**Kick-off: wafer pre-aligner**

Our customer rebuilds and services wafer sorters. It needs a pre-aligner as a complete module, with its own controller: a robot lays a wafer down, and the unit turns it, finds its centre and notch, and sets the notch to the angle asked for. Units get swapped between tools by field staff. We expect 300 a year. This is a premium product: a broken wafer costs more than a dearer part.

**Wafers**
- 200 and 300 mm, up to 128 g, laid up to 10 mm off centre.
- 360 degrees a second, reached in 0.25 s.
- Centre to 0.1 mm, notch to 0.2 degrees.
- A stop or a power failure must not release the wafer while the tool's vacuum lasts.
- No static charge left on the wafer. Room light up to 500 lx.

**Robot and table**
- Wafer's underside 140 mm above the table. Height and level are set in place, over at least 2 mm.
- The hand is a fork, 75 mm between its prongs. It needs 10 mm free under the wafer and 8 mm above, and picks up off centre to correct the offset.
- From the turning axis, x to the right and y toward the robot, the table offers M6 screws from below at (41,-133), (-35,20), (75,20) and 5 mm dowels at (41,-115), (-5,41).
- At most 240 wide, 300 deep with connectors, 280 high; 7 kg.

**Services, all on the side away from the robot**
- 24 V, at most 40 W, on a 17W2 D-shell plug that also carries the tool's stop contact.
- RS-232 on a nine-way D-shell socket.
- Vacuum of 68 to 85 kPa by 6 mm tube.

**Hard use**
- 100 N down on the rim of whatever carries the wafer, 150 N down on the unit's end nearest the robot, 100 N on the power plug.
- The part that touches the wafer is changed on the tool, without disturbing the level. Drive wear parts are reached from the side.

# The design

**What the wafer asks**

A 300 mm wafer of 128 g has an inertia of ½ × 0.128 × 0.15² = 0.00144 kg m². Reaching 360 degrees a second in 0.25 s means 25 rad/s², so 0.036 N m. I allow 0.02 N m for seal and bearing drag and the drive's own inertia, an estimate to be tested. The torque is small; the harder needs are reading the edge, keeping hold of the wafer, and surviving a hand leaning on the unit.

**A slot open on three sides**

The 300 mm wafer is wider than any body I may build, so it has to hang out of a slot. A support at each end would block the robot, so the unit is a C: a body below, a head above, and one neck at the connector end. The neck's cover stands 173 mm from the turning axis. A wafer of 150 mm radius, 10 mm off centre, passes it by 13 mm.

Could I leave out the head and read the edge by reflection from below? The bevelled edge sends light anywhere, and the notch is only a few readings wide. A shadow is surer, so lamps go above and sensors below.

**Reading the edge**

With the offset, the two wafer sizes put their edges between 90 and 160 mm radius. One sensor would need 70 mm of length, or a slide. I take two fixed CMOS line sensors, each 4,096 pixels of 7 microns, centred on radius 100 and 150.

A bare lamp 80 mm above the wafer would be simplest. But if the wafer sits 0.5 mm high, an edge 10 mm off the lamp's axis appears to move 10 × 0.5 / 80 = 0.06 mm, over half the centring budget. So the light is made parallel: a 0.5 mm pinhole at the focus of a 60 mm lens. The wafer lies 26.8 mm above the sensor, so the shadow's edge is 26.8 × 0.5 / 60 = 0.22 mm wide. A 100 mm lens would sharpen it, but would lift the top from 252 to about 292 mm, over the limit. The lens tube's 28 mm bore gives ±14 mm of light for ±10 mm of offset.

For room light, red filter windows lie in head and deck, and below its window the deck has a slit only 2.5 mm wide. Through it the sensor sees about 7 mm of the head's liner, which has a dark slot 8 mm wide there. I estimate stray light at 28% of the lamp's at 500 lx.

**Turning and holding**

A motor straight under the chuck saves a belt. A 42 mm servo gives 0.06 N m against the 0.056 I need, which is no margin, and its 4,000 counts make 0.09 degree steps. Through an 18 to 90 tooth belt the chuck gets 0.25 N m rated, 0.4 peak, and 0.018 degree steps, with the motor at 300 rpm. At peak the belt pulls 0.4 / 0.0286 = 14 N. The belt is antistatic. A flag on the large pulley gives one home signal a turn.

The shaft is 303 stainless, ground at its seats, in two 6001 bearings 34 mm apart. A cap clamps the upper outer ring, and a wave washer loads the lower one with 40 N. A 100 N push on the chuck's rim, 24 mm out, makes 2.4 N m, or 71 N across each bearing, far below a 6001's static rating of about 2.4 kN.

The chuck is 50 mm across, so the fork has 12.5 mm each side and can still move 10 mm off centre. Three ring grooves, 2 mm wide at radius 15, 18.5 and 22, make 700 mm². At 68 kPa they hold 47 N. With friction of 0.2 that is 0.17 N m, well over the 0.036 N m that speeds the wafer up.

A normally closed valve would drop the wafer on a power cut. Mine is normally open: the chuck sees the tool's vacuum with the coil off, and only current lets air in. The stop contact cuts the motor's supply alone. The price is that an empty unit without power draws air through its chuck; I must ask the customer whether the tool's vacuum line can bear that, and if not, add a latching shut-off valve, which stays as it is when power fails.

The chuck's coat is static-dissipative. Charge leaves through the shaft and a brush that runs on the spacer between the sealed bearings.

**Carrying a leaning hand**

The 150 N on the hood's free end acts 235 mm from the neck: 35 N m. The neck is a channel section, 82.4 by 17.7 mm, with a 38 mm cable way in its back. Its I is 27,300 mm⁴, which gives 35,000 × 10.2 / 27,300 = 13 MPa. The 8 mm head plate sees about 41 MPa at the neck's back edge, where the cable slot leaves 78 mm of width. 6061-T6 yields at about 240 MPa. The head's two M5 screws work hardest, at about 1.9 kN each; a 70-grade stainless M5 yields at 14.2 × 450 = 6.4 kN.

Floor plate, column, deck and head plate are milled from 6061. At 300 a year castings would still need the same seats machined. Turned parts come from bar. Covers are laser-cut and bent: 5052 painted, and 304 stainless for end panel and neck, where plugs and hands scratch. The hood is two 1.5 mm sheets, welded. Its vented side is folded from the top, so no weld runs along the vents.

**Levelling on the tool**

Shims would mean lifting the unit off for each trial. Three jacks stand between two base plates, two in ears beside the body and one toward the connectors. Each is an M14x1 bush with a ball foot in a cone, turned by an open 10 mm spanner and locked by a brass-tipped screw in the plate's edge. They set -0.5 to +2 mm. The leaning hand tries to lift the third jack with 150 × 33 / 161 = 31 N; disc springs hold each ball down with 270 N.

**Boards, cables and tubes**

The drive board lies on the floor plate, where a block leads the motor bridge's heat away. The controller sits in the hood below the vents. Three cables climb the neck's channel behind its cover; ties on the posts keep the cables off the belt. Vacuum goes from the panel's bulkhead to a manifold with valve, switch and filter, then by a rotary union up the hollow shaft.

**Assembly and service**

Column and posts go on the floor plate, then manifold and drive board. Spindle, motor, belt and sensor board are hung under the deck on the bench, and the deck is lowered as one unit. Neck cover, head, end panel, side covers and hood follow. The chuck goes in through the slot and the base is screwed on from below.

To change the chuck, three set screws in its hub are loosened from the side; it lifts 8 mm and slides out. For the belt, the right cover comes off, four screws free the motor plate and a fifth sets tension. With the union's tube and fork off, a new belt passes under the union.

**Check against the brief**

- Wafer sizes and 10 mm offset: met, ±14 mm of light and 13 mm to the neck.
- 360 degrees a second in 0.25 s: met, 0.25 N m against 0.056.
- Centre 0.1 mm, notch 0.2 degrees: to be tested. At full speed the edge is read every 0.15 degrees, about six times in the notch, so I expect to scan at half speed. The encoder is on the motor and doesn't see belt stretch. At the large pulley 0.2 degrees is only 0.1 mm of belt, so stretch and tooth play must be worked out before release.
- Hold without power: met by the valve's rest state, while vacuum lasts.
- Static and 500 lx: to be tested.
- Wafer height: met, 140 mm. Trim: met, 2.5 mm for 2.
- Hand: met, 12 mm below for 10, 9.2 mm above for 8, 50 mm chuck in a 75 mm fork.
- Table pattern and connectors: met, the lower base has its three M6 threads and two 5 mm dowel holes at the points given, and both D-shells and the 6 mm bulkhead are on the end panel, away from the robot.
- Size: met, 218 of 240 wide over the ears, 267 of 300 deep over the vacuum collar, 254 of 280 high with jacks fully up.
- 7 kg: about 6 kg estimated, to be weighed.
- 40 W: to be measured. At 300 rpm the motor gives only 0.06 × 31 = 1.9 W; its winding losses, 5 W of logic, 1 W for the valve and 2.5 W in the bridge come on top.
- Loads: chuck and hood met on strength; the hood's dip to be measured. The plug's 100 N puts about 60 MPa in the 2 mm panel, whose 304 yields at 205 or more: met.
- Service: met for the chuck, from the slot with the jacks untouched, and for the belt, from the side; to be tried for the spindle's bearings, which are changed on the bench. With chuck, belt, union and flag off, the spindle is unscrewed from the slot and lowered. It is then 81 mm tall and 66 across, and the left side, with its cover off, the brush's lead unscrewed and the home sensor's cable untied, leaves 85 mm between floor plate and deck and 96 between the posts. Before release it must be taken out and put back that way as a trial.
- Cost: not costed.

design.py (build123d, millimetres) builds the pieces and their assembly, and ends with product, the parts list, where each made piece names the folder of its shop programs. Its other words: bodies: what moves as one, the first standing still; joins: how the copies of a body hold; joints: a tree, each at 0 in the pose drawn; couples: gears, screws, belts and cables; cables: drawn only; order: each copy with the way it comes from, and how far; show: about six seconds of the product at work; in_place: wound, tied or threaded where it sits; yearly: how many are made in a year; spec: the ratings, loads, sizes and flows of such a product; drives: what moves each axis; tools: tool points with their payload. Part 1 of 3:

FILE: design.py
"""Wafer pre-aligner for 200 and 300 mm wafers: one belt-driven vacuum chuck, two line sensors, controller in the hood."""
import math

from build123d import *


# ---- Plan of body and hood: x along the end panel, y toward the open end
WIDTH, LENGTH = 154, 254
FRONT, CUT_ANGLE = 108, 55  # width of the end face, and the angle of the cut corner to it
SHEET, BEND_R, PANEL_BEND_R = 2, 2, 5  # the body's covers, and their inside bend radii
SEAM = 0.5  # gap between neighbouring covers
AXIS_X, AXIS_Y = 57, 195  # the chuck, on the neck's centre line

# ---- Heights
LOWER_T, BASE_GAP, UPPER_T = 10, 6, 8
FLOOR_T, POST_H, DECK_T, SLOT_H, HOOD_H, HEAD_T = 10, 85, 9, 22, 102, 8
Z_UPPER = LOWER_T + BASE_GAP
Z_FLOOR = Z_UPPER + UPPER_T
Z_INSIDE = Z_FLOOR + FLOOR_T
Z_DECK = Z_INSIDE + POST_H
Z_SLOT = Z_DECK + DECK_T
Z_HOOD = Z_SLOT + SLOT_H
Z_HEAD = Z_HOOD + 1 + SHEET  # the liner lies 1 inside the hood's rim
Z_LOFT = Z_HEAD + HEAD_T

# ---- Screws
PITCH = {2: 0.4, 3: 0.5, 4: 0.7, 5: 0.8, 6: 1}
CORE = {2: 1.6, 3: 2.5, 4: 3.3, 5: 4.2, 6: 5}  # tap drills
CLEAR = {2: 2.4, 3: 3.4, 4: 4.5, 5: 5.5, 6: 6.6}
CAP_HEAD = {2: (3.8, 1.5), 3: (5.5, 2.5), 4: (7, 3), 5: (8.5, 4), 6: (10, 5)}  # ISO 4762: head, key
FLAT_HEAD = {3: (6.72, 2), 4: (8.96, 2.5)}  # ISO 10642: head, key
COUNTERBORE = {3: (6, 4), 4: (8, 4.5), 6: (11, 6.5)}  # across, deep
SHEET_HOLE = 4  # under an M3 countersink in sheet, so that a land is left
EDGE_TAP = 7  # thread depth for the cover screws
DOWEL_D, DOWEL_L, DOWEL_HOLE = 4, 10, 5.5
DOWEL_TIGHT, DOWEL_FREE = 3.98, 4.05  # reamed: a dowel is pressed into one piece and slides into the other
STANDOFF_H, STUD_L, STUD_TAP = 10, 5, 5.8
LEAD_IN = 0.5


def polar(radius, angle, about=(0, 0)):
    return about[0] + radius * math.cos(math.radians(angle)), about[1] + radius * math.sin(math.radians(angle))


def plan(inset, front_r, back_r, width=WIDTH, play=0):
    """The five corners (x, y, radius) of the body's plan, set in from its skin; the end face and the cut corner lie further in by the play."""
    fore = inset + play
    front = FRONT - fore * math.tan(math.radians(CUT_ANGLE / 2))
    side = fore + (width - inset - front) * math.tan(math.radians(CUT_ANGLE))
    return [(inset, fore, front_r), (front, fore, front_r), (width - inset, side, front_r), (width - inset, LENGTH - inset, back_r), (inset, LENGTH - inset, back_r)]


def rectangle(x0, y0, x1, y1, r):
    return [(x0, y0, r), (x1, y0, r), (x1, y1, r), (x0, y1, r)]


def grid(x, y, dx, dy):
    return [(x - dx, y - dy), (x + dx, y - dy), (x + dx, y + dy), (x - dx, y + dy)]


def square_to(point, a, b):
    """How far the edge a to b of an anticlockwise outline lies from the point, and its bearing."""
    bearing = math.degrees(math.atan2(b[1] - a[1], b[0] - a[0])) - 90
    x, y = polar(1, bearing)
    return (a[0] - point[0]) * x + (a[1] - point[1]) * y, bearing


LEFT, RIGHT, FORE, AFT, UP, DOWN = (-1, 0, 0), (1, 0, 0), (0, -1, 0), (0, 1, 0), (0, 0, 1), (0, 0, -1)

# ---- Levelling base
BASE_OUTLINE = [(120, 23, 8), (155, 73, 8), (118, 100, 20), (118, 153, 20), (193, 208, 14), (151, 253, 10), (3, 253, 10), (-39, 208, 14), (36, 153, 20), (36, 82, 15), (58, 33, 14), (106, 33, 20)]
BASE_WINDOW, BASE_EDGE_R = rectangle(50, 94, 104, 216, 12), 1
EAR_X, EAR_Y = 168, 211
JACKS = [(EAR_X, EAR_Y), (WIDTH - EAR_X, EAR_Y), (WIDTH / 2, 50)]  # the weight lies well inside the three
JACK_D, JACK_PITCH, JACK_H, JACK_END_D, JACK_BORE = 14, 1, 13, 12.4, 6  # heights from the lower plate's top; they set -0.5 to +2
JACK_BALL_R, JACK_CONE_D, JACK_CONE, JACK_AF, JACK_HEX_H = 9, 11, 120, 10, 5.5  # a ball foot in a cone, under a hexagon that fills the gap: a standard 10 mm spanner turns it at every setting
JACK_CONE_DEPTH = JACK_CONE_D / 2 / math.tan(math.radians(JACK_CONE / 2))
JACK_BALL_Z = JACK_BALL_R / math.sin(math.radians(JACK_CONE / 2)) - JACK_CONE_DEPTH
JACK_FOOT = [(d, JACK_BALL_Z - math.sqrt(JACK_BALL_R ** 2 - (d / 2) ** 2)) for d in (JACK_BORE, JACK_D)]
JACK_SEAT, JACK_RECESS_D, LOW_HEAD_H, LOW_HEAD_KEY, LOCK_SCREW_L = 7, 10.4, 3.5, 3, 16  # DIN 7984 M5: its head stays under the floor plate
DISCS, DISC_D, DISC_BORE, DISC_T, DISC_FREE, DISC_FITTED = 3, 10, 5.2, 0.5, 0.75, 0.6  # DIN 2093 A10, in series: 270 N keeps each ball in its cone
# A brass-tipped M3 in the upper plate's edge locks each bush and takes the play out of its thread: from behind at the ears, from the connector end at the third
CLAMP_Z, CLAMP_L, CLAMP_TIP_D, CLAMP_TIP_OUT, CLAMP_TIP_IN = 3, 8, 1.4, 0.7, 0.8
CLAMP_WAYS = [(jack, *square_to(jack, *BASE_OUTLINE[k:k + 2])) for jack, k in zip(JACKS, (4, 6, 10))]
CLAMP_THREADS = [((*polar(reach, bearing, jack), CLAMP_Z), (*polar(1, bearing), 0), reach - JACK_RECESS_D / 2) for jack, reach, bearing in CLAMP_WAYS]  # mouth, way out, depth
CLAMP_TIPS = [((*polar(JACK_D / 2, bearing, jack), Z_UPPER + CLAMP_Z), (*polar(1, bearing), 0)) for jack, _, bearing in CLAMP_WAYS]
BASE_SCREWS = [(75, 73), (144, 192), (77, 232)]
BASE_ACCESS_D = 9
MOUNT_HOLES, MOUNT_DOWELS, MOUNT_DOWEL_D = [(98, 62), (22, 215), (132, 215)], [(98, 80), (52, 236)], 5  # to the host's table

# ---- Floor plate and frame
FLOOR_PLAY = 0.8  # behind the end panel's face and cut corner, so that its bends find room
FLOOR_OUTLINE = plan(SHEET, PANEL_BEND_R + 0.5, BEND_R + 0.5, play=FLOOR_PLAY)
FLOOR_RELIEF, RELIEF_DEPTH = [(-10, 9, 0), (-10, -10, 0), (170, -10, 0), (170, 144, 0), (93, 34, 0)], 0.5
FLOOR_POCKETS, FLOOR_POCKET_DEPTH = [rectangle(20, 132, 146, 182, 7), rectangle(18, 47, 66, 76, 7), rectangle(72, 84, 104, 117, 7), rectangle(18, 212, 104, 226, 6.5), rectangle(40, 164, 64, 206, 6)], 6  # through the last, a new belt passes under the union
AXIS_HOLE_D = 11  # on the chuck's axis
OPTION_HOLES = [(6, 45), (10, 106), (24, 19), (90, 39), (103, 39), (115, 21), (132, 47), (112, 60), (102, 123), (116, 191), (147, 233)]  # spare M3
EARTH_POINTS, FLOOR_TAP = [(78, 45), (7, 231)], 7  # M3, on spots left bare of anodising: for the host's earth and the spindle's brush
EARTH_LUG_TURNS, LUG_D, LUG_T, LUG_BARREL, LUG_REACH = (-120, -90), 5.7, 0.75, 3.3, 9
NECK_W, NECK_DEPTH, NECK_R = 83, 18, 3  # the inside of the neck's cover
NECK_X0, NECK_X1, NECK_BACK = AXIS_X - NECK_W / 2, AXIS_X + NECK_W / 2, SHEET + NECK_DEPTH
NECK_PLAY, NECK_LEAD_IN = 0.3, 0.8  # at each side and behind, for bends that stray 0.25; the cover's two screws spring its legs onto the neck with 130 N


def neck(inset):
    """The corners of the neck's plan, set in at its sides and back from the inside of its cover."""
    x0, x1, back = NECK_X0 + inset, NECK_X1 - inset, NECK_BACK - inset
    return [(x0, SHEET, 0), (x1, SHEET, 0), (x1, back, NECK_R), (x0, back, NECK_R)]


NECK_OUTLINE = neck(NECK_PLAY)
COLUMN_X0, COLUMN_X1, COLUMN_BACK, COLUMN_CHAMFER = SHEET, 2 * AXIS_X - SHEET, 32, 8
COLUMN_H = Z_HEAD - Z_INSIDE
ARCH_X0, ARCH_X1, ARCH_H, ARCH_R = 21, 98, 69, 7  # room for the connectors
CHANNEL_W, CHANNEL_Y = 38, 9  # cable way up the neck
COLUMN_SCREWS, COLUMN_DOWELS, COLUMN_TAP = [(15, 19), (105, 19)], [(15, 8), (103, 8)], 14
SHOULDER_SCREWS = [(AXIS_X - 32, 28), (AXIS_X + 32, 28)]
HEAD_SCREWS, HEAD_DOWELS, HEAD_TAP = [(AXIS_X - 27, 10), (AXIS_X + 27, 10)], [(AXIS_X - 36, 15), (AXIS_X + 36, 15)], 14
CORNER_X0, CORNER_Y0, CORNER_Y1, CORNER_CHAMFER, CORNER_SCREW = 136, 59, 83, 9, (143, 67)
CORNER_OUTLINE = [(CORNER_X0, CORNER_Y0, 0), (WIDTH - SHEET - CORNER_CHAMFER, CORNER_Y0, 0), (WIDTH - SHEET, CORNER_Y0 + CORNER_CHAMFER, 0), (WIDTH - SHEET, CORNER_Y1, 0), (CORNER_X0, CORNER_Y1, 0)]
POSTS, POST_D, POST_TAP = [(9.5, 134), (9.5, 242), (115, 206)], 12, 10

# ---- End panel and covers; heights from the floor plate's underside
PANEL_H, LEFT_RETURN, RIGHT_RETURN, RETURN_R = Z_DECK - Z_FLOOR - SEAM, 19, 82.5, 1.5
# The panel seats on the column by its face and left return. It is bent wider than the frame; the long cut corner springs, and the right return's screws draw it flush
PANEL_PLAY = 0.6
PANEL_W = WIDTH + PANEL_PLAY
TONGUE_W, TONGUE_H = NECK_W + 2 * SHEET, Z_HOOD - Z_FLOOR - SEAM
LOW_SCREW, HIGH_SCREW, LEFT_RETURN_SCREW, RIGHT_RETURN_SCREW = FLOOR_T / 2, 88, 14, 77
TONGUE_SCREWS = [(AXIS_X - 35, 120.5), (AXIS_X + 35, 120.5)]
LAMPS, LAMP_HOLE_D = [(26 + 7.5 * k, 61.5) for k in range(3)], 5
RESET_AT, RESET_HOLE_D = (29, 18), 7.5
POWER_AT, SERIAL_AT, VACUUM_AT = (70, 49), (47, 29.5), (75, 29)
# IEC 60807 D-shells, size B with pins and size E with sockets: post centres, flange, shell, panel cut-out
POWER_POSTS, POWER_FLANGE, POWER_SHELL, POWER_CUT = 47.04, 53, (39.8, 9.2), (40.4, 9.8)
SERIAL_POSTS, SERIAL_FLANGE, SERIAL_SHELL, SERIAL_CUT = 25, 30.8, (16.3, 7.9), (18.4, 9.8)
SHELL_H, SHELL_BACK, SHELL_T, SHELL_FLANGE_W, POST_HOLE_D = 6, 6.5, 0.4, 12.5, 3.1
INDENTS, INDENT_PITCH, INDENT_D, INDENT_DEPTH, INDENT_Z = 6, 5.5, 1.4, 0.25, 4  # earthing indents along each side of the plug's shell
UNC4_D, UNC4_PITCH, JACK_POST_H, JACK_POST_L, LEG_TAP = 2.845, 0.635, 4, 5.5, 5.5  # 4-40 UNC
JACK_POSTS = [(x + side * posts / 2, z) for (x, z), posts in ((POWER_AT, POWER_POSTS), (SERIAL_AT, SERIAL_POSTS)) for side in (-1, 1)]
BULKHEAD_D, BULKHEAD_AF, BULKHEAD_L, BULKHEAD_HOLE_D = 14, 17, 17, 14.3
NECK_COVER_Z, NECK_COVER_H, NECK_SCREW_Y, NECK_SCREW_Z = Z_DECK + 3, 30.5, 7, Z_SLOT + SLOT_H / 2
NOTCH_GAP = 0.8
COVER_H = Z_SLOT - Z_FLOOR
LEFT_COVER_SCREWS, RIGHT_COVER_SCREWS = [25, 222], [89, 222]
BACK_SCREW_X, BACK_SCREWS = 36, [LOW_SCREW, COVER_H - DECK_T / 2]
# Countersunk screws round the body: place on the skin, and the way out
PANEL_SCREWS = [((0, LEFT_RETURN_SCREW, Z_FLOOR + z), LEFT) for z in (LOW_SCREW, HIGH_SCREW)] + [((PANEL_W, RIGHT_RETURN_SCREW, Z_FLOOR + z), RIGHT) for z in (LOW_SCREW, HIGH_SCREW)] + [((x, 0, Z_FLOOR + z), FORE) for x, z in TONGUE_SCREWS]
LEFT_SCREWS = [((0, y, Z_FLOOR + LOW_SCREW), LEFT) for y in LEFT_COVER_SCREWS] + [((BACK_SCREW_X, LENGTH, Z_FLOOR + z), AFT) for z in BACK_SCREWS]
RIGHT_SCREWS = [((WIDTH, y, Z_FLOOR + LOW_SCREW), RIGHT) for y in RIGHT_COVER_SCREWS] + [((WIDTH - BACK_SCREW_X, LENGTH, Z_FLOOR + z), AFT) for z in BACK_SCREWS]
NECK_SCREWS = [((NECK_X0 - SHEET, NECK_SCREW_Y, NECK_SCREW_Z), LEFT), ((NECK_X1 + SHEET, NECK_SCREW_Y, NECK_SCREW_Z), RIGHT)]


def neck_notch(y):
    """Four corners that lead an outline round the neck cover."""
    x0, x1, back, r = NECK_X0 - SHEET - NOTCH_GAP, NECK_X1 + SHEET + NOTCH_GAP, NECK_BACK + SHEET + NOTCH_GAP, NECK_R + SHEET + NOTCH_GAP
    return [(x0, y, 0), (x0, back, r), (x1, back, r), (x1, y, 0)]


def edge_holes(screws, z, behind=SHEET):
    """Where cover screws enter the piece behind the sheet, whose underside lies at z."""
    return [((p[0] - n[0] * behind, p[1] - n[1] * behind, p[2] - z), n) for p, n in screws]


# ---- Hood
HOOD_T, HOOD_BEND_R, HOOD_EDGE_R, HOOD_HOLE = 1.5, 1.5, 2, 4.8  # the hole leaves a land under its countersink
HOOD_CORNER_R = 1  # the two upright welds, dressed round
HOOD_WALL_H, HOOD_FOLD_R = HOOD_H - HOOD_T, HOOD_BEND_R + HOOD_T
HOOD_OUTLINE = [(0, 0, 0), *plan(0, HOOD_FOLD_R, HOOD_FOLD_R)[1:4], (0, LENGTH, 0)]
VENTS, VENT_PITCH, VENT_W, VENT_H, VENT_Z = 37, 6.5, 3, 21, 85.5
HOOD_SCREW_Z = Z_HEAD + HEAD_T / 2
HOOD_SCREWS = [((0, 23, HOOD_SCREW_Z), LEFT), ((0, 221, HOOD_SCREW_Z), LEFT), ((WIDTH, 76, HOOD_SCREW_Z), RIGHT), ((WIDTH, 221, HOOD_SCREW_Z), RIGHT)]
HOOD_PLAY, PAD_PLAY, PAD_L, PAD_RAMP, HEAD_LEAD_IN, HOOD_TAP = 1, 0.1, 8, 3, 0.8, 7.5  # the hood is guided by a pad at each screw
REST_D, REST_L, REST_FLANGE_D, REST_FLANGE_T = 4, 8, 5.5, 0.8  # four pins in the hood rest on the head plate, and line up the screw holes
HOOD_RESTS = [((x, y, Z_LOFT + REST_D / 2), way) for x, way, ys in ((HOOD_T, RIGHT, (40, 235)), (WIDTH - HOOD_T, LEFT, (95, 235))) for y in ys]


def hood_pad(screw):
    (x, y, _), (out, _, _) = screw
    return [(x - out * (HOOD_T + back), y + out * along, 0) for back, along in ((HOOD_PLAY, -PAD_L / 2 - PAD_RAMP), (PAD_PLAY, -PAD_L / 2), (PAD_PLAY, PAD_L / 2), (HOOD_PLAY, PAD_L / 2 + PAD_RAMP))]


HEAD_PLAN = plan(HOOD_T + HOOD_PLAY, 2.5, 2.5)
HEAD_OUTLINE = [*HEAD_PLAN[:3], *hood_pad(HOOD_SCREWS[2]), *hood_pad(HOOD_SCREWS[3]), *HEAD_PLAN[3:], *hood_pad(HOOD_SCREWS[1]), *hood_pad(HOOD_SCREWS[0])]
HEAD_WINDOWS = [rectangle(36, 126, 118, 242, 7), rectangle(90, 66, 138, 118, 7)]
CABLE_SLOT = rectangle(AXIS_X - CHANNEL_W / 2, CHANNEL_Y, AXIS_X + CHANNEL_W / 2, NECK_BACK, 4.5)
LINER_R, LINER_EDGE = 5, 7
LINER_PLAN = plan(HOOD_T + HOOD_PLAY, LINER_R, LINER_R)
LINER_OUTLINE = [LINER_PLAN[0], *neck_notch(LINER_PLAN[0][1]), *LINER_PLAN[1:]]
LINER_SCREWS = [(LINER_EDGE, y) for y in (28, 135, 246)] + [(WIDTH - LINER_EDGE, y) for y in (84, 165, 246)]

# ---- Optics: one light path at the edge of each SEMI M1 wafer, 300 and 200
WAFER_RADII = (150, 100)
EDGES = [(AXIS_X, AXIS_Y - r) for r in WAFER_RADII]
OPTIC_Y = AXIS_Y - sum(WAFER_RADII) / 2
LIGHT_L, SLIT_W = 82, 2.5  # through the deck's narrow slit the sensors see the head's dark slot, and not the liner that the room lights
LIGHT_SLOT = rectangle(AXIS_X - 4, OPTIC_Y - LIGHT_L / 2, AXIS_X + 4, OPTIC_Y + LIGHT_L / 2, 3.5)
GLASS_W, GLASS_L, GLASS_T, GLASS_R, GLASS_PLAY = 14, 90, 1.1, 3.3, 0.2
GLASS_SEAT = rectangle(AXIS_X - GLASS_W / 2 - GLASS_PLAY, OPTIC_Y - GLASS_L / 2 - GLASS_PLAY, AXIS_X + GLASS_W / 2 + GLASS_PLAY, OPTIC_Y + GLASS_L / 2 + GLASS_PLAY, GLASS_R + GLASS_PLAY)
GLASS_DEPTH = 1.2
LENS_D, LENS_CURVE, LENS_EDGE, LENS_SEAT = 30, 31, 2, 3  # plano-convex, f 60
PINHOLE, PINHOLE_D, PINHOLE_T, PINHOLE_SEAT_D, FOCUS = 0.5, 9.5, 0.1, 9.7, 59  # a point of light: the shadow's edge is 0.22 wide at the sensor
DIFFUSER_T, LED_GAP, LED_H = 1, 0.5, 1.9  # opal glass on the pinhole: the line's ends get 85% of the middle's light, also with the LED 0.3 off the axis
TUBE_D, TUBE_BORE, TUBE_ROOF, TUBE_APERTURE = 36, 28, 6.5, 4
TUBE_H = FOCUS + PINHOLE_T + DIFFUSER_T + LED_GAP + LED_H
TUBE_FLANGE_D, TUBE_FLANGE_T, TUBE_SEAT_D, TUBE_SEAT_DEPTH, TUBE_PILOT_H, TUBE_PLAY = 49, 4, 34, 4, 3, 0.1
TUBE_SCREW_R, LAMP_SCREW_R = 21, 10
TUBE_SCREWS = [(x + side * TUBE_SCREW_R, y) for x, y in EDGES for side in (-1, 1)]

# ---- Spindle: the shaft's heights run from its foot, the housing's from the lower bearing
BEARING_BORE, BEARING_D, BEARING_W, BEARING_SPAN = 12, 28, 8, 34
SEAT_D, SEAT_L, FLAT_DEPTH, NUT_H = 10, 16, 0.5, 4
WAVE_H, WAVE_PRESS, CAP_GAP = 1.4, 0.2, 0.1  # the wave washer's room, and how far the upper bearing stands proud for the cap to clamp it
LOWER_BEARING = SEAT_L + 1 + NUT_H
SHOULDER = LOWER_BEARING + BEARING_SPAN + BEARING_W
THREAD_END, RELIEF_W, THREAD_RELIEF_D, GRIND_RELIEF_D = LOWER_BEARING - 0.5, 2, 10.4, 11.4
SHOULDER_D, SHOULDER_H, HUB_D, FLANGE_H = 16, 5, 26, 6
SHAFT_H = SHOULDER + SHOULDER_H + FLANGE_H
SPIGOT_D, SPIGOT_H, SPIGOT_PLAY, NOSE_D, NOSE_H, SEAL_GAP = 10, 6, 0.04, 5.8, 1, 1.15
VACUUM_BORE, FOOT_BORE_L, PORT_TAP = 3, 49, 6
SPACER_D, SPACER_BORE, SPACER_EDGE, SPACER_H = 16, 12.1, 0.3, BEARING_SPAN - BEARING_W
HOUSING_D, HOUSING_NECK_D, HOUSING_NECK_Z, WEB_BORE, SKIRT_H = 36, 44, 30, 23, 2.5
HOUSING_FLANGE_D, HOUSING_FLANGE_T, HOUSING_H = 66, 8, 44
PILOT_D, PILOT_H, PILOT_PLAY, PILOT_SEAT = 46, 4, 0.05, 6
CAP_SEAT_D, CAP_PLAY, CAP_BORE, CAP_RELIEF, CAP_T, CAP_TAP = 42, 0.2, 17, 0.5, 3, 6
CAP_SCREWS = [polar(17.5, 120 * k) for k in range(3)]
HOUSING_SCREWS = [polar(27.5, 45 + 90 * k) for k in range(4)]
LABYRINTH = 0.5
BRUSH_AT, BRUSH_THREAD_L, BRUSH_OUT, BRUSH_TIP_D = (-HOUSING_D / 2, 0, (BEARING_SPAN + BEARING_W) / 2), 9, 6, 2.5  # earths the spindle; its dust stays between the sealed bearings
CHUCK_D, CHUCK_HUB_H, CHUCK_H = 50, 6, 12
# Three cone-point screws in the hub, worked from the side of the slot; each dimple lies lower than its screw, so they draw the chuck down on the flange
CHUCK_SCREW_ANGLES, CHUCK_SCREW_Z, CHUCK_SCREW_L, CHUCK_SCREW_TIP, CHUCK_LIFT = (60, 180, 300), 3, 8, 0.75, 8
DIMPLE_D, DIMPLE_HOLE, DIMPLE_DROP = 3, 1.5, 0.2


def round_hub(d, z):
    """Where the chuck screws' axes cross that diameter, and the way out."""
    return [((*polar(d / 2, angle), z), (*polar(1, angle), 0)) for angle in CHUCK_SCREW_ANGLES]


CHUCK_THREADS, DIMPLES = round_hub(HUB_D, CHUCK_SCREW_Z), round_hub(SPIGOT_D - SPIGOT_PLAY, SHAFT_H + CHUCK_SCREW_Z - DIMPLE_DROP)
CHUCK_SCREWS = round_hub(SPIGOT_D - SPIGOT_PLAY - DIMPLE_D + 2 * DIMPLE_DROP + CHUCK_SCREW_TIP + 2 * CHUCK_SCREW_L, CHUCK_SCREW_Z)
GROOVE_RADII, GROOVE_W, GROOVE_DEPTH, GROOVE_RAYS = (15, 18.5, 22), 2, 0.5, 3
Z_HOUSING = Z_DECK - HOUSING_H
Z_SHAFT = Z_HOUSING - LOWER_BEARING
Z_CHUCK = Z_SHAFT + SHAFT_H

# ---- Belt drive: 2 mm round-tooth belt; u runs from the chuck to the motor
DRIVE_ANGLE = -35
BELT_PITCH, BELT_W, BELT_TEETH, BELT_BACK, BELT_LAND = 2, 6, 120, 0.376, 0.254
SMALL_TEETH, LARGE_TEETH, CENTRES = 18, 90, 61.7
PULLEY_HUB_L, PULLEY_FLANGE_T, PULLEY_FACE, SMALL_HUB_D, LARGE_HUB_D = 7, 1, 7, 15, 22
PULLEY_L = PULLEY_HUB_L + 2 * PULLEY_FLANGE_T + PULLEY_FACE
Z_BELT = Z_SHAFT + PULLEY_FLANGE_T + PULLEY_FACE / 2
MOTOR_W, MOTOR_L, ENCODER_D, ENCODER_L, MOTOR_PILOT_D, MOTOR_SHAFT_D, MOTOR_SHAFT_L = 42, 38, 36, 11, 22, 5, 20
MOTOR_SCREWS = grid(0, 0, 15.5, 15.5)  # NEMA 17
MOTOR_POST_D, MOTOR_POST_H, POST_AF, POST_FLAT_L, MOTOR_PLATE_T = 10, 51, 8, 8, 4
MOTOR_SLOTS, MOTOR_SLOT_TRAVEL = grid(0, 0, 14, 29), 6
# A screw through a fifth post pulls the plate by its lug, and so tightens the belt; u from the motor
PLATE_U, PLATE_V, PULL_LUG_U0, PULL_LUG_U1, PULL_LUG_W, PULL_LUG_H, PULL_POST_U, PULL_Z = 22, 36, 26, 32, 10, 8, 40.5, 4
MOTOR_PLATE_SIDE = [(-PLATE_U, -PLATE_V, 4), (PLATE_U, -PLATE_V, 4), (PLATE_U, -PULL_LUG_W / 2, 5), (PULL_LUG_U1, -PULL_LUG_W / 2, 1)]
MOTOR_PLATE_OUTLINE = [*MOTOR_PLATE_SIDE, *[(u, -v, r) for u, v, r in MOTOR_PLATE_SIDE[::-1]]]
PULL_THREAD, PULL_HOLE = ((PULL_LUG_U1, 0, MOTOR_PLATE_T + PULL_Z), RIGHT), ((POST_AF / 2, 0, PULL_Z), RIGHT)
Z_MOTOR = Z_DECK - MOTOR_POST_H
FLAG_T, FLAG_SCREWS, FLAG_OUTLINE = 1, [(-15, 0), (-23, 0)], [(-40, -2, 0.5), (-31, -2, 1), (-28, -5, 2), (-10, -5, 2), (-10, 5, 2), (-28, 5, 2), (-31, 2, 1), (-40, 2, 0.5)]
HOME_AT, HOME_HOLES = (AXIS_X, AXIS_Y + 49), 19
HOME_SCREWS = [(HOME_AT[0] + side * HOME_HOLES / 2, HOME_AT[1]) for side in (-1, 1)]


def on_drive(u, v):
    return polar(v, DRIVE_ANGLE + 90, polar(u, DRIVE_ANGLE, (AXIS_X, AXIS_Y)))


MOTOR_POSTS, PULL_POST = [on_drive(CENTRES + u, v) for u, v in MOTOR_SLOTS], on_drive(CENTRES + PULL_POST_U, 0)

# ---- Cable ties: post, height, and the cable's bearing from the post
SENSOR_CABLE_D, MOTOR_CABLE_D, SIGNAL_CABLE_D, LINK_CABLE_D, TIE_W, TIE_T = 2.5, 3.5, 4, 5, 2.5, 1
CABLE_POSTS = [(16, 62), (100, 56)]
LINK_TIE, SIGNAL_TIES = (CABLE_POSTS[0], 207, 0), [(CABLE_POSTS[1], 208, 180), (CABLE_POSTS[1], 201, 0)]
SENSOR_TIES, MOTOR_TIES = [(POSTS[0], 70, 0), (POSTS[1], 72, -45)], [(MOTOR_POSTS[0], 82, 180), (MOTOR_POSTS[0], 100, 180)]

# ---- Deck
SKIN = plan(0, 2, 2)
DECK_OUTLINE = [(SHEET, 0, 0), *neck_notch(0), SKIN[1], SKIN[2], (WIDTH, RIGHT_RETURN - 3.5, 0), (WIDTH - SHEET, RIGHT_RETURN - 0.5, 4.5), *FLOOR_OUTLINE[3:]]
DECK_EDGE_R = 1.5
DECK_SCREWS = [*POSTS, *SHOULDER_SCREWS, *MOTOR_POSTS, PULL_POST, *[(AXIS_X + x, AXIS_Y + y) for x, y in HOUSING_SCREWS]]
DECK_POCKETS = [rectangle(16, 36, 38, 158, 7), [(77, 36, 7), (116, 36, 7), (130, 56, 7), (130, 118, 7), (77, 118, 7)], rectangle(124, 186, 146, 240, 7), [(*on_drive(CENTRES + u, v), 7) for u, v in grid(0, 0, 22, 21)], rectangle(44, 120, 72, 158, 7)]
DECK_POCKET_DEPTH = 6.5

# ---- Vacuum parts: the manifold's sizes run from its front lower edge, under the galleries
MANIFOLD_AT, MANIFOLD_OUTLINE, MANIFOLD_L, MANIFOLD_H = (126, 66), rectangle(-17, 0, 9, 48, 0), 48, 20
MANIFOLD_SCREWS = [(-11, 7), (-11, 42)]
GALLERY_Z, VENT_GALLERY_Z, GALLERY_PAST, SWITCH_Y = 8, 15, 1, 37
VALVE_Y, VALVE_PORT_PITCH, VALVE_PORT_D, VALVE_SCREWS, VALVE_TAP = 16, 6, 2, 21, 5
SUPPLY_Y, VENT_Y, BREATHER_L = VALVE_Y - VALVE_PORT_PITCH, VALVE_Y + VALVE_PORT_PITCH, 9
UNION_DROP, UNION_D, UNION_REACH = 13.5, 10.5, 22
FORK_X, FORK_T, FORK_GAP, FORK_W, FORK_H, FORK_WEB, FORK_FOOT, FORK_SCREW_Y = 12, 8, 10.6, 16, 11, 1.2, 4, 36
FORK_PRONG = [(FORK_W / 2, FORK_H, 0), (FORK_GAP / 2 + 1, FORK_H, 0), (FORK_GAP / 2, FORK_H - 1, 0), (FORK_GAP / 2, FORK_WEB, 3.5)]
FORK_OUTLINE = [(-FORK_W / 2, 0, 0), (FORK_SCREW_Y + 5, 0, 0), (FORK_SCREW_Y + 5, FORK_FOOT, 0), (FORK_W / 2, FORK_FOOT, 3.5), *FORK_PRONG, *[(-y, z, r) for y, z, r in FORK_PRONG[::-1]]]
ELBOW_H, ELBOW_REACH, FILTER_L = 12, 20, 32

# ---- Boards: outline, holes, and plugs as reference: (ways, x, y, turn)
BOARD_T, BOARD_HOLE, POLE_HOLE, PLUG_PITCH, PLUG_W, PLUG_H = 1.6, 3.2, 3.8, 2.5, 5.75, 9.8
PANEL_BOARD = [(22.5, 12, 1), (64.5, 12, 1), (64.5, 41, 2), (97.3, 41, 1), (97.3, 69, 1), (22.5, 69, 1)]
PANEL_PLUGS, EARTH_PLUG = {"J3": (8, 60, 59, 0), "J4": (4, 31, 38, 0)}, {"J5": (2, 52, 16, 0)}
DRIVE_BOARD_AT, DRIVE_BOARD, DRIVE_HOLES = (32, 80), rectangle(-27, -47, 27, 47, 2), grid(0, 0, 19, 42)
DRIVE_PLUGS = {"J1": (4, 0, -41, 0), "J2": (20, -22, -9, 90), "J3": (4, 22, 26, 90), "J4": (8, 0, 42, 0), "J5": (3, -22, 27, 90), "J6": (2, 22, -28, 90), "J7": (3, 22, -14, 90)}
BRIDGE_AT, HEAT_OUTLINE, HEAT_H, HEAT_SCREW_Y, GAP_PAD_W, GAP_PAD_T = (-3, 10), rectangle(-8, -9, 8, 19, 2), 8.8, 13, 15, 1.5
CONTROL_BOARD_AT, CONTROL_BOARD, CONTROL_HOLES = (77, 175), rectangle(-55, -45, 55, 45, 2), grid(0, 0, 50, 40)
CONTROL_PLUGS = {"J1": (8, 20.5, -39, 0), "J2": (20, -18.5, -39, 0), "J3": (10, 49, -14, 90), "J4": (3, 39, -39, 0)}
SENSOR_BOARD, SENSOR_HOLES, SENSOR_PLUGS = rectangle(-17, -47, 17, 49, 2), grid(0, 0, 12.5, 38), {"J1": (10, 0, 0, 0)}
LAMP_BOARD, LAMP_PLUGS = rectangle(-10, -41, 10, 52, 2), {"J1": (3, 0, 47, 0)}
LAMP_HOLES = [(0, y - OPTIC_Y + side * LAMP_SCREW_R) for _, y in EDGES for side in (-1, 1)]


def shifted(points, at):
    return [(x + at[0], y + at[1]) for x, y in points]


DRIVE_STANDOFFS, CONTROL_STANDOFFS, SENSOR_STANDOFFS = shifted(DRIVE_HOLES, DRIVE_BOARD_AT), shifted(CONTROL_HOLES, CONTROL_BOARD_AT), shifted(SENSOR_HOLES, (AXIS_X, OPTIC_Y))
FORK_SCREW = (AXIS_X + FORK_X, AXIS_Y + FORK_SCREW_Y)
HEAT_AT, HEAT_SCREW = shifted([BRIDGE_AT, (BRIDGE_AT[0], BRIDGE_AT[1] + HEAT_SCREW_Y)], DRIVE_BOARD_AT)
FLOOR_THREADS_3 = [*OPTION_HOLES, *EARTH_POINTS, DRIVE_STANDOFFS[0], DRIVE_STANDOFFS[3]]
FLOOR_BLIND_THREADS = [*DRIVE_STANDOFFS[1:3], *HOME_SCREWS, FORK_SCREW, HEAT_SCREW]
FLOOR_THREADS_4 = [*BASE_SCREWS, *shifted(MANIFOLD_SCREWS, MANIFOLD_AT)]
FLOOR_EDGE_HOLES = edge_holes([PANEL_SCREWS[0], *LEFT_SCREWS[:3], *RIGHT_SCREWS[:3]], Z_FLOOR) + edge_holes([PANEL_SCREWS[2]], Z_FLOOR, SHEET + PANEL_PLAY)
COLUMN_EDGE_HOLES = edge_holes([PANEL_SCREWS[1], *PANEL_SCREWS[4:]], Z_INSIDE) + edge_holes(NECK_SCREWS, Z_INSIDE, SHEET + NECK_PLAY)
CORNER_EDGE_HOLES = edge_holes([PANEL_SCREWS[3]], Z_INSIDE, SHEET + PANEL_PLAY)
DECK_EDGE_HOLES = edge_holes([LEFT_SCREWS[3], RIGHT_SCREWS[3]], Z_DECK)
HEAD_EDGE_HOLES = edge_holes(HOOD_SCREWS, Z_HEAD, HOOD_T + PAD_PLAY)

ON, UNDER = (Align.CENTER, Align.CENTER, Align.MIN), (Align.CENTER, Align.CENTER, Align.MAX)


# ---- Sketches and hole features
def outline(corners):
    """A face through corners (x, y, radius)."""
    with BuildSketch() as sketch:
        Polygon(*[c[:2] for c in corners], align=None)
        for x, y, r in corners:
            if r:
                fillet(sketch.vertices().sort_by_distance((x, y, 0))[0], r)
    return sketch.sketch


def slab(corners, z0, z1, mode=Mode.ADD):
    extrude(Pos(0, 0, z0) * outline(corners), z1 - z0, dir=UP, mode=mode)


def turned(*points):
    """Revolves (diameter, z) points about Z."""
    revolve(Face(Wire.make_polygon([(d / 2, 0, z) for d, z in points])), Axis.Z)


def facing(point, way):
    return Plane(point, z_dir=way).location


def on_top(points, z):
    return [Pos(x, y, z) for x, y in points]


def from_below(points, z=0):
    return [facing((x, y, z), DOWN) for x, y in points]


def sideways(holes, z=0):
    return [facing((p[0], p[1], p[2] - z), n) for p, n in holes]


def drill(places, d, depth):
    with Locations(*places):
        Cylinder(d / 2, depth, align=UNDER, mode=Mode.SUBTRACT)


def tap(places, size, depth):
    """A blind thread, and its tap drill two pitches deeper."""
    drill(places, size, depth)
    drill(places, CORE[size], depth + 2 * PITCH[size])


def countersink(places, size, depth, hole=None):
    head, hole = FLAT_HEAD[size][0], hole or CLEAR[size]
    drill(places, hole, depth)
    with Locations(*places):
        Cone(hole / 2, head / 2, (head - hole) / 2, align=UNDER, mode=Mode.SUBTRACT)


def counterbore(places, size, depth):
    drill(places, CLEAR[size], depth)
    drill(places, *COUNTERBORE[size])


def seat(places, d, depth):
    """A round seat with its lead-in."""
    drill(places, d, depth)
    with Locations(*places):
        Cone(d / 2, d / 2 + LEAD_IN, LEAD_IN, align=UNDER, mode=Mode.SUBTRACT)


def dowel_holes(places, d):
    drill(places, d, DOWEL_HOLE)
    drill(places, DOWEL_D - 0.2, DOWEL_HOLE + 0.6)


def dee(size, at=(0, 0), r=2.5):
    """A D-shell's corners: its sides lean by 10 degrees."""
    (w, h), (x, y) = size, at
    top = w / 2 + r * (1 / math.tan(math.radians(40)) - 1)
    low = top - h * math.tan(math.radians(10))
    return [(x - low, y - h / 2, r), (x + low, y - h / 2, r), (x + top, y + h / 2, r), (x - top, y + h / 2, r)]


def wall(bend_r, height, width=WIDTH):
    """A sheet wall all round the plan."""
    slab(plan(0, bend_r + SHEET, BEND_R + SHEET, width), 0, height)
    slab(plan(SHEET, bend_r, BEND_R, width), 0, height, Mode.SUBTRACT)


# ---- Levelling base
def make_lower_base():
    with BuildPart() as plate:
        slab(BASE_OUTLINE, 0, LOWER_T)
        fillet(plate.faces().sort_by(Axis.Z)[-1].edges(), BASE_EDGE_R)
        slab(BASE_WINDOW, 0, LOWER_T, Mode.SUBTRACT)
        drill(on_top(JACKS, LOWER_T), 5, LOWER_T)
        with Locations(*on_top(JACKS, LOWER_T)):
            Cone(0, JACK_CONE_D / 2, JACK_CONE_DEPTH, align=UNDER, mode=Mode.SUBTRACT)
        drill(on_top(BASE_SCREWS, LOWER_T), BASE_ACCESS_D, LOWER_T)
        drill(on_top(MOUNT_HOLES, LOWER_T), 6, LOWER_T)
        drill(on_top(MOUNT_DOWELS, LOWER_T), MOUNT_DOWEL_D, LOWER_T)
    return plate.part


def make_upper_base():
    with BuildPart() as plate:
        slab(BASE_OUTLINE, 0, UPPER_T)
        fillet(plate.faces().sort_by(Axis.Z)[-1].edges(), BASE_EDGE_R)
        slab(BASE_WINDOW, 0, UPPER_T, Mode.SUBTRACT)
        drill(on_top(JACKS, UPPER_T), JACK_D, UPPER_T)
        drill(on_top(BASE_SCREWS, UPPER_T), CLEAR[4], UPPER_T)
        for mouth, way, depth in CLAMP_THREADS:
            drill([facing(mouth, way)], 3, depth)
    return plate.part


def make_levelling_bush():
    """Runs in the upper plate, where a clamp screw locks it. The sprung screw through it holds its ball in the lower plate's cone, free to turn and tilt."""
    foot = [(d / 2, z) for d, z in JACK_FOOT]
    body = [(JACK_D, JACK_H - (JACK_D - JACK_END_D) / 2), (JACK_END_D, JACK_H), (JACK_RECESS_D, JACK_H), (JACK_RECESS_D, JACK_SEAT), (JACK_BORE, JACK_SEAT)]
    with BuildPart() as bush:
        with BuildSketch(Plane.XZ):
            with BuildLine():
                RadiusArc(*foot, -JACK_BALL_R)
                Polyline(foot[1], *[(d / 2, z) for d, z in body], foot[0])
            make_face()
        revolve(axis=Axis.Z)
        with BuildSketch(Plane.XY.offset(JACK_HEX_H)):
            Circle(JACK_D)
            RegularPolygon(JACK_AF / 2, 6, major_radius=False, mode=Mode.SUBTRACT)
        extrude(amount=-JACK_H, mode=Mode.SUBTRACT)
    return bush.part


# ---- Frame
def make_floor_plate():
    with BuildPart() as plate:
        slab(FLOOR_OUTLINE, 0, FLOOR_T)
        slab(FLOOR_RELIEF, 0, RELIEF_DEPTH, Mode.SUBTRACT)
        for pocket in FLOOR_POCKETS:
            slab(pocket, FLOOR_T - FLOOR_POCKET_DEPTH, FLOOR_T, Mode.SUBTRACT)
        counterbore(from_below([*COLUMN_SCREWS, CORNER_SCREW]), 6, FLOOR_T)
        counterbore(from_below(POSTS), 4, FLOOR_T)
        drill(on_top([(AXIS_X, AXIS_Y)], FLOOR_T), AXIS_HOLE_D, FLOOR_T)
        drill(on_top(FLOOR_THREADS_3, FLOOR_T), 3, FLOOR_T)
        drill(on_top(FLOOR_THREADS_4, FLOOR_T), 4, FLOOR_T)
        tap(on_top(FLOOR_BLIND_THREADS, FLOOR_T), 3, FLOOR_TAP)
        dowel_holes(on_top(COLUMN_DOWELS, FLOOR_T), DOWEL_TIGHT)
        tap(sideways(FLOOR_EDGE_HOLES), 3, EDGE_TAP)
    return plate.part


def make_column():
    """An arch over the connectors; its shoulders carry the deck and its neck carries the head."""
    c = COLUMN_CHAMFER
    with BuildPart() as column:
        slab([(COLUMN_X0 + c, SHEET, 0), (COLUMN_X1 - c, SHEET, 0), (COLUMN_X1, SHEET + c, 0), (COLUMN_X1, COLUMN_BACK, 0), (COLUMN_X0, COLUMN_BACK, 0), (COLUMN_X0, SHEET + c, 0)], 0, POST_H)
        slab(NECK_OUTLINE, POST_H, COLUMN_H)
        chamfer(column.faces().sort_by(Axis.Z)[-1].edges(), NECK_LEAD_IN)
        extrude(Plane.XZ * outline(rectangle(ARCH_X0, -2 * ARCH_R, ARCH_X1, ARCH_H, ARCH_R)), COLUMN_BACK, dir=AFT, mode=Mode.SUBTRACT)
        slab(rectangle(AXIS_X - CHANNEL_W / 2, CHANNEL_Y, AXIS_X + CHANNEL_W / 2, COLUMN_BACK, 0), 0, COLUMN_H, Mode.SUBTRACT)
        tap(from_below(COLUMN_SCREWS), 6, COLUMN_TAP)
        tap(on_top(HEAD_SCREWS, COLUMN_H), 5, HEAD_TAP)
        tap(on_top(SHOULDER_SCREWS, POST_H), 4, POST_TAP)
        dowel_holes(from_below(COLUMN_DOWELS), DOWEL_FREE)
        dowel_holes(on_top(HEAD_DOWELS, COLUMN_H), DOWEL_TIGHT)
        tap(sideways(COLUMN_EDGE_HOLES), 3, EDGE_TAP)
    return column.part


def make_corner_post():
    with BuildPart() as post:
        slab(CORNER_OUTLINE, 0, POST_H)
        tap(from_below([CORNER_SCREW]), 6, COLUMN_TAP)
        dowel_holes(on_top([CORNER_SCREW], POST_H), DOWEL_TIGHT)
        tap(sideways(CORNER_EDGE_HOLES), 3, EDGE_TAP)
    return post.part


def round_post(d, height):
    """Tapped at its top."""
    with BuildPart() as post:
        Cylinder(d / 2, height, align=ON)
        chamfer(post.edges().filter_by(GeomType.CIRCLE), LEAD_IN)
        tap([Pos(0, 0, height)], 4, POST_TAP)
    return post.part


def spanner_flats():
    with GridLocations(POST_AF + MOTOR_POST_D, 0, 2, 1):
        Box(MOTOR_POST_D, MOTOR_POST_D, POST_FLAT_L, align=ON, mode=Mode.SUBTRACT)


def make_deck_post():
    with BuildPart() as post:
        add(round_post(POST_D, POST_H))
        tap(from_below([(0, 0)]), 4, POST_TAP)
    return post.part


def make_motor_post():
    with BuildPart() as post:
        add(round_post(MOTOR_POST_D, MOTOR_POST_H))
        tap(from_below([(0, 0)]), 4, POST_TAP)
        spanner_flats()
    return post.part


def make_pull_post():
    with BuildPart() as post:
        add(round_post(MOTOR_POST_D, MOTOR_POST_H))
        spanner_flats()
        drill(sideways([PULL_HOLE]), CLEAR[3], POST_AF)
    return post.part


def make_deck():
    with BuildPart() as deck:
        slab(DECK_OUTLINE, 0, DECK_T)
        rim = deck.faces().sort_by(Axis.Z)[-1].edges()
        fillet(rim.filter_by(lambda e: e.center().Y < 0.01 or e.center().X > FRONT - 2 and e.center().Y < RIGHT_RETURN - 4), DECK_EDGE_R)
        for pocket in DECK_POCKETS:
            slab(pocket, 0, DECK_POCKET_DEPTH, Mode.SUBTRACT)
        seat(from_below([(AXIS_X, AXIS_Y)]), PILOT_D, PILOT_SEAT)
        drill(on_top([(AXIS_X, AXIS_Y)], DECK_T), HUB_D + 2 * LABYRINTH, DECK_T)
        with BuildSketch():
            with Locations((AXIS_X, OPTIC_Y)):
                SlotOverall(LIGHT_L, SLIT_W, rotation=90)
        extrude(amount=DECK_T, mode=Mode.SUBTRACT)
        slab(GLASS_SEAT, DECK_T - GLASS_DEPTH, DECK_T, Mode.SUBTRACT)
        countersink(on_top(DECK_SCREWS, DECK_T), 4, DECK_T)
        dowel_holes(from_below([CORNER_SCREW]), DOWEL_FREE)
        tap(from_below(SENSOR_STANDOFFS), 3, STUD_TAP)
        tap(sideways(DECK_EDGE_HOLES), 3, EDGE_TAP)
    return deck.part


def make_head_plate():
    with BuildPart() as plate:
        slab(HEAD_OUTLINE, 0, HEAD_T)
        chamfer(plate.faces().sort_by(Axis.Z)[-1].edges(), HEAD_LEAD_IN)
        for window in (*HEAD_WINDOWS, CABLE_SLOT, LIGHT_SLOT):
            slab(window, 0, HEAD_T, Mode.SUBTRACT)
        slab(GLASS_SEAT, 0, GLASS_DEPTH, Mode.SUBTRACT)
        seat(on_top(EDGES, HEAD_T), TUBE_SEAT_D, TUBE_SEAT_DEPTH)
        drill(on_top([*LINER_SCREWS, *TUBE_SCREWS, *CONTROL_STANDOFFS], HEAD_T), 3, HEAD_T)
        drill(on_top(HEAD_SCREWS, HEAD_T), CLEAR[5], HEAD_T)
        drill(on_top(HEAD_DOWELS, HEAD_T), DOWEL_FREE, HEAD_T)
        countersink(from_below(CABLE_POSTS), 4, HEAD_T)
        tap(sideways(HEAD_EDGE_HOLES), 3, HOOD_TAP)
        seat(sideways(HEAD_EDGE_HOLES), 3, HOOD_TAP)
    return plate.part


# ---- Covers
PANEL_HOLES = [*[(p, LAMP_HOLE_D) for p in LAMPS], (RESET_AT, RESET_HOLE_D), (VACUUM_AT, BULKHEAD_HOLE_D), *[(p, POST_HOLE_D) for p in JACK_POSTS]]
PANEL_CUTOUTS = [dee(POWER_CUT, POWER_AT), dee(SERIAL_CUT, SERIAL_AT)]


def make_end_panel():
    with BuildPart() as panel:
        wall(PANEL_BEND_R, PANEL_H, PANEL_W)
        slab([(0, 0, 0), (PANEL_W, 0, 0), (PANEL_W, RIGHT_RETURN, 0), (AXIS_X, RIGHT_RETURN, 0), (AXIS_X, LEFT_RETURN, 0), (0, LEFT_RETURN, 0)], 0, PANEL_H, Mode.INTERSECT)
        fillet(panel.edges().group_by(Axis.Z)[-1].filter_by(Axis.X).sort_by(Axis.Y)[-2:], RETURN_R)
        slab(rectangle(AXIS_X - TONGUE_W / 2, 0, AXIS_X + TONGUE_W / 2, SHEET, 0), PANEL_H, TONGUE_H)
        for (x, z), d in PANEL_HOLES:
            drill([facing((x, 0, z), FORE)], d, SHEET)
        for cutout in PANEL_CUTOUTS:
            extrude(Plane.XZ * outline(cutout), SHEET, dir=AFT, mode=Mode.SUBTRACT)
        countersink(sideways(PANEL_SCREWS, Z_FLOOR), 3, SHEET, SHEET_HOLE)
    return panel.part


def make_neck_cover():
    with BuildPart() as cover:
        slab([(NECK_X0 - SHEET, SHEET + SEAM, 0), (NECK_X1 + SHEET, SHEET + SEAM, 0), (NECK_X1 + SHEET, NECK_BACK + SHEET, NECK_R + SHEET), (NECK_X0 - SHEET, NECK_BACK + SHEET, NECK_R + SHEET)], 0, NECK_COVER_H)
        slab(neck(0), 0, NECK_COVER_H, Mode.SUBTRACT)
        countersink(sideways(NECK_SCREWS, NECK_COVER_Z), 3, SHEET, SHEET_HOLE)
    return cover.part


def make_left_cover():
    """Its top strip runs on over the end panel's return, flush with the deck."""
    with BuildPart() as cover:
        wall(BEND_R, COVER_H)
        slab(rectangle(0, LEFT_RETURN + SEAM, (WIDTH - SEAM) / 2, LENGTH, 0), 0, COVER_H, Mode.INTERSECT)
        slab(rectangle(0, 0, SHEET, LEFT_RETURN + SEAM, 0), COVER_H - DECK_T, COVER_H)
        countersink(sideways(LEFT_SCREWS, Z_FLOOR), 3, SHEET, SHEET_HOLE)
    return cover.part

def make_right_cover():
    with BuildPart() as cover:
        wall(BEND_R, COVER_H)
        slab(rectangle((WIDTH + SEAM) / 2, RIGHT_RETURN + SEAM, WIDTH, LENGTH, 0), 0, COVER_H, Mode.INTERSECT)
        countersink(sideways(RIGHT_SCREWS, Z_FLOOR), 3, SHEET, SHEET_HOLE)
    return cover.part


def make_head_liner():
    with BuildPart() as liner:
        slab(LINER_OUTLINE, 0, SHEET)
        slab(LIGHT_SLOT, 0, SHEET, Mode.SUBTRACT)
        countersink(from_below(LINER_SCREWS), 3, SHEET, SHEET_HOLE)
    return liner.part


def make_hood_front():
    """One strip: end face, cut corner, plain side and back. Its ends fit into the top's fold."""
    with BuildPart() as hood:
        slab(HOOD_OUTLINE, 0, HOOD_WALL_H)
        slab([(0, HOOD_T, 0), *plan(HOOD_T, HOOD_BEND_R, HOOD_BEND_R)[1:4], (0, LENGTH - HOOD_T, 0)], 0, HOOD_WALL_H, Mode.SUBTRACT)
        extrude(Plane.XZ * outline([(HOOD_T, 0, 0), (WIDTH, 0, 0), (WIDTH, HOOD_WALL_H, 0), (HOOD_T, HOOD_WALL_H, HOOD_BEND_R)]), LENGTH, dir=AFT, mode=Mode.INTERSECT)
        countersink(sideways(HOOD_SCREWS[2:], Z_HOOD), 3, HOOD_T, HOOD_HOLE)
    return hood.part


def make_hood_top():
    """The vented side is folded down from it, so no weld runs along the vents."""
    section = [(0, 0, 0), (HOOD_T, 0, 0), (HOOD_T, HOOD_WALL_H, HOOD_BEND_R), (WIDTH, HOOD_WALL_H, 0), (WIDTH, HOOD_H, 0), (0, HOOD_H, HOOD_FOLD_R)]
    with BuildPart() as top:
        slab(HOOD_OUTLINE, 0, HOOD_H)
        fillet(top.faces().sort_by(Axis.Z)[-1].edges().sort_by(Axis.X)[1:], HOOD_EDGE_R)
        extrude(Plane.XZ * outline(section), LENGTH, dir=AFT, mode=Mode.INTERSECT)
        slab(rectangle(0, 0, 2 * WIDTH, LENGTH, HOOD_CORNER_R), 0, HOOD_H, Mode.INTERSECT)
        with BuildSketch(Plane.YZ):
            with Locations((LENGTH / 2, VENT_Z)):
                with GridLocations(VENT_PITCH, 0, VENTS, 1):
                    SlotOverall(VENT_H, VENT_W, rotation=90)
        extrude(amount=HOOD_T, mode=Mode.SUBTRACT)
        countersink(sideways(HOOD_SCREWS[:2], Z_HOOD), 3, HOOD_T, HOOD_HOLE)
    return top.part


# ---- Spindle
HOUSING_OUTSIDE = [(HOUSING_D - 1, -SKIRT_H), (HOUSING_D, LEAD_IN - SKIRT_H), (HOUSING_D, HOUSING_NECK_Z - 4), (HOUSING_NECK_D, HOUSING_NECK_Z), (HOUSING_NECK_D, HOUSING_H - HOUSING_FLANGE_T), (HOUSING_FLANGE_D - 1, HOUSING_H - HOUSING_FLANGE_T), (HOUSING_FLANGE_D, HOUSING_H - HOUSING_FLANGE_T + LEAD_IN),
                   (HOUSING_FLANGE_D, HOUSING_H - LEAD_IN), (HOUSING_FLANGE_D - 1, HOUSING_H), (PILOT_D - PILOT_PLAY, HOUSING_H), (PILOT_D - PILOT_PLAY, HOUSING_H + PILOT_H - LEAD_IN), (PILOT_D - PILOT_PLAY - 1, HOUSING_H + PILOT_H)]
CAP_Z = BEARING_SPAN + BEARING_W
CAP_SEAT_Z = CAP_Z - CAP_GAP
UPPER_BORE = [(CAP_SEAT_D + 2 * LEAD_IN, HOUSING_H + PILOT_H), (CAP_SEAT_D, HOUSING_H + PILOT_H - LEAD_IN), (CAP_SEAT_D, CAP_SEAT_Z), (BEARING_D + 1, CAP_SEAT_Z), (BEARING_D, CAP_SEAT_Z - LEAD_IN), (BEARING_D, BEARING_SPAN), (WEB_BORE, BEARING_SPAN)]
LOWER_BORE = [(BEARING_D + 1, -SKIRT_H), (BEARING_D, LEAD_IN - SKIRT_H), (BEARING_D, BEARING_W + WAVE_H), (WEB_BORE, BEARING_W + WAVE_H)]


def make_spindle_housing():
    """The cap clamps the upper bearing, which locates the shaft both ways. The lower one slides in its bore, where a wave washer presses it down: 40 N of preload."""
    with BuildPart() as housing:
        turned(*HOUSING_OUTSIDE, *UPPER_BORE, *LOWER_BORE[::-1])
        drill(on_top(HOUSING_SCREWS, HOUSING_H), 4, HOUSING_FLANGE_T)
        tap(on_top(CAP_SCREWS, CAP_SEAT_Z), 3, CAP_TAP)
        drill([facing(BRUSH_AT, LEFT)], 4, BRUSH_THREAD_L)
    return housing.part


def make_bearing_cap():
    with BuildPart() as cap:
        Cylinder((CAP_SEAT_D - CAP_PLAY) / 2, CAP_T, align=ON)
        chamfer(cap.edges().sort_by(Axis.Z)[0], LEAD_IN)
        drill([Pos(0, 0, CAP_T)], CAP_BORE, CAP_T)
        drill(from_below([(0, 0)]), WEB_BORE, CAP_RELIEF)
        drill(on_top(CAP_SCREWS, CAP_T), CLEAR[3], CAP_T)
    return cap.part


def make_shaft():
    """From its foot: pulley seat, M12x1, bearing seats, chuck flange, spigot, and a nose that carries the O-ring."""
    spigot, flange = SPIGOT_D - SPIGOT_PLAY, SHOULDER + SHOULDER_H
    with BuildPart() as shaft:
        turned((0, 0), (SEAT_D - 1, 0), (SEAT_D, LEAD_IN), (SEAT_D, SEAT_L), (BEARING_BORE - 1.2, SEAT_L), (BEARING_BORE, SEAT_L + 0.6), (BEARING_BORE, THREAD_END), (THREAD_RELIEF_D, THREAD_END),
               (THREAD_RELIEF_D, THREAD_END + RELIEF_W), (BEARING_BORE, THREAD_END + RELIEF_W), (BEARING_BORE, SHOULDER - RELIEF_W), (GRIND_RELIEF_D, SHOULDER - RELIEF_W), (GRIND_RELIEF_D, SHOULDER),
               (SHOULDER_D, SHOULDER), (SHOULDER_D, flange), (HUB_D - 1, flange), (HUB_D, flange + LEAD_IN), (HUB_D, SHAFT_H), (spigot, SHAFT_H), (spigot, SHAFT_H + SPIGOT_H - 0.3), (spigot - 0.6, SHAFT_H + SPIGOT_H),
               (NOSE_D, SHAFT_H + SPIGOT_H), (NOSE_D, SHAFT_H + SPIGOT_H + NOSE_H), (0, SHAFT_H + SPIGOT_H + NOSE_H))
        drill(from_below([(0, 0)]), VACUUM_BORE, SHAFT_H + SPIGOT_H + NOSE_H)
        drill(from_below([(0, 0)]), CORE[5], FOOT_BORE_L)
        drill(from_below([(0, 0)]), 5, PORT_TAP)  # M5 port of the rotary union
        drill(sideways(DIMPLES), DIMPLE_HOLE, DIMPLE_D / 2)
        with Locations(*sideways(DIMPLES)):
            Cone(0, DIMPLE_D / 2, DIMPLE_D / 2, align=UNDER, mode=Mode.SUBTRACT)
        slab(rectangle(SEAT_D / 2 - FLAT_DEPTH, -SEAT_D, SEAT_D, SEAT_D, 0), SEAT_L - PULLEY_HUB_L + 0.5, SEAT_L - 0.5, Mode.SUBTRACT)
    return shaft.part


def make_bearing_spacer():
    with BuildPart() as tube:
        Cylinder(SPACER_D / 2, SPACER_H, align=ON)
        drill([Pos(0, 0, SPACER_H)], SPACER_BORE, SPACER_H)
        chamfer(tube.edges().filter_by(GeomType.CIRCLE), SPACER_EDGE)
    return tube.part


def make_chuck():
    """Three rays lead the vacuum from the bore to three rings; the lands between them carry the wafer. Its coat is static-dissipative, and bare where it meets the shaft."""
    with BuildPart() as chuck:
        turned((0, 0), (HUB_D - 1, 0), (HUB_D, LEAD_IN), (HUB_D, CHUCK_HUB_H), (CHUCK_D - 4, CHUCK_HUB_H), (CHUCK_D, CHUCK_HUB_H + 2), (CHUCK_D, CHUCK_H - LEAD_IN), (CHUCK_D - 1, CHUCK_H), (0, CHUCK_H))
        seat(from_below([(0, 0)]), SPIGOT_D, SPIGOT_H + SEAL_GAP)
        drill([Pos(0, 0, CHUCK_H)], VACUUM_BORE, CHUCK_H)
        drill(sideways(CHUCK_THREADS), 3, HUB_D / 2)
        with BuildSketch(Plane.XY.offset(CHUCK_H)):
            for r in sorted(GROOVE_RADII, reverse=True):
                Circle(r + GROOVE_W / 2)
                Circle(r - GROOVE_W / 2, mode=Mode.SUBTRACT)
            with PolarLocations(GROOVE_RADII[-1] / 2, GROOVE_RAYS):
                Rectangle(GROOVE_RADII[-1], GROOVE_W)
        extrude(amount=-GROOVE_DEPTH, mode=Mode.SUBTRACT)
    return chuck.part


def make_motor_plate():
    with BuildPart() as plate:
        slab(MOTOR_PLATE_OUTLINE, 0, MOTOR_PLATE_T + PULL_LUG_H)
        slab(rectangle(-PLATE_U, -PLATE_V, PULL_LUG_U0, PLATE_V, 0), MOTOR_PLATE_T, MOTOR_PLATE_T + PULL_LUG_H, Mode.SUBTRACT)
        drill(sideways([PULL_THREAD]), 3, PULL_LUG_U1 - PULL_LUG_U0)
        seat([Pos(0, 0, MOTOR_PLATE_T)], MOTOR_PILOT_D + 0.1, MOTOR_PLATE_T)
        countersink(from_below(MOTOR_SCREWS), 3, MOTOR_PLATE_T)
        with BuildSketch():
            with Locations(*MOTOR_SLOTS):
                SlotCenterToCenter(MOTOR_SLOT_TRAVEL, CLEAR[4])
        extrude(amount=MOTOR_PLATE_T, mode=Mode.SUBTRACT)
    return plate.part
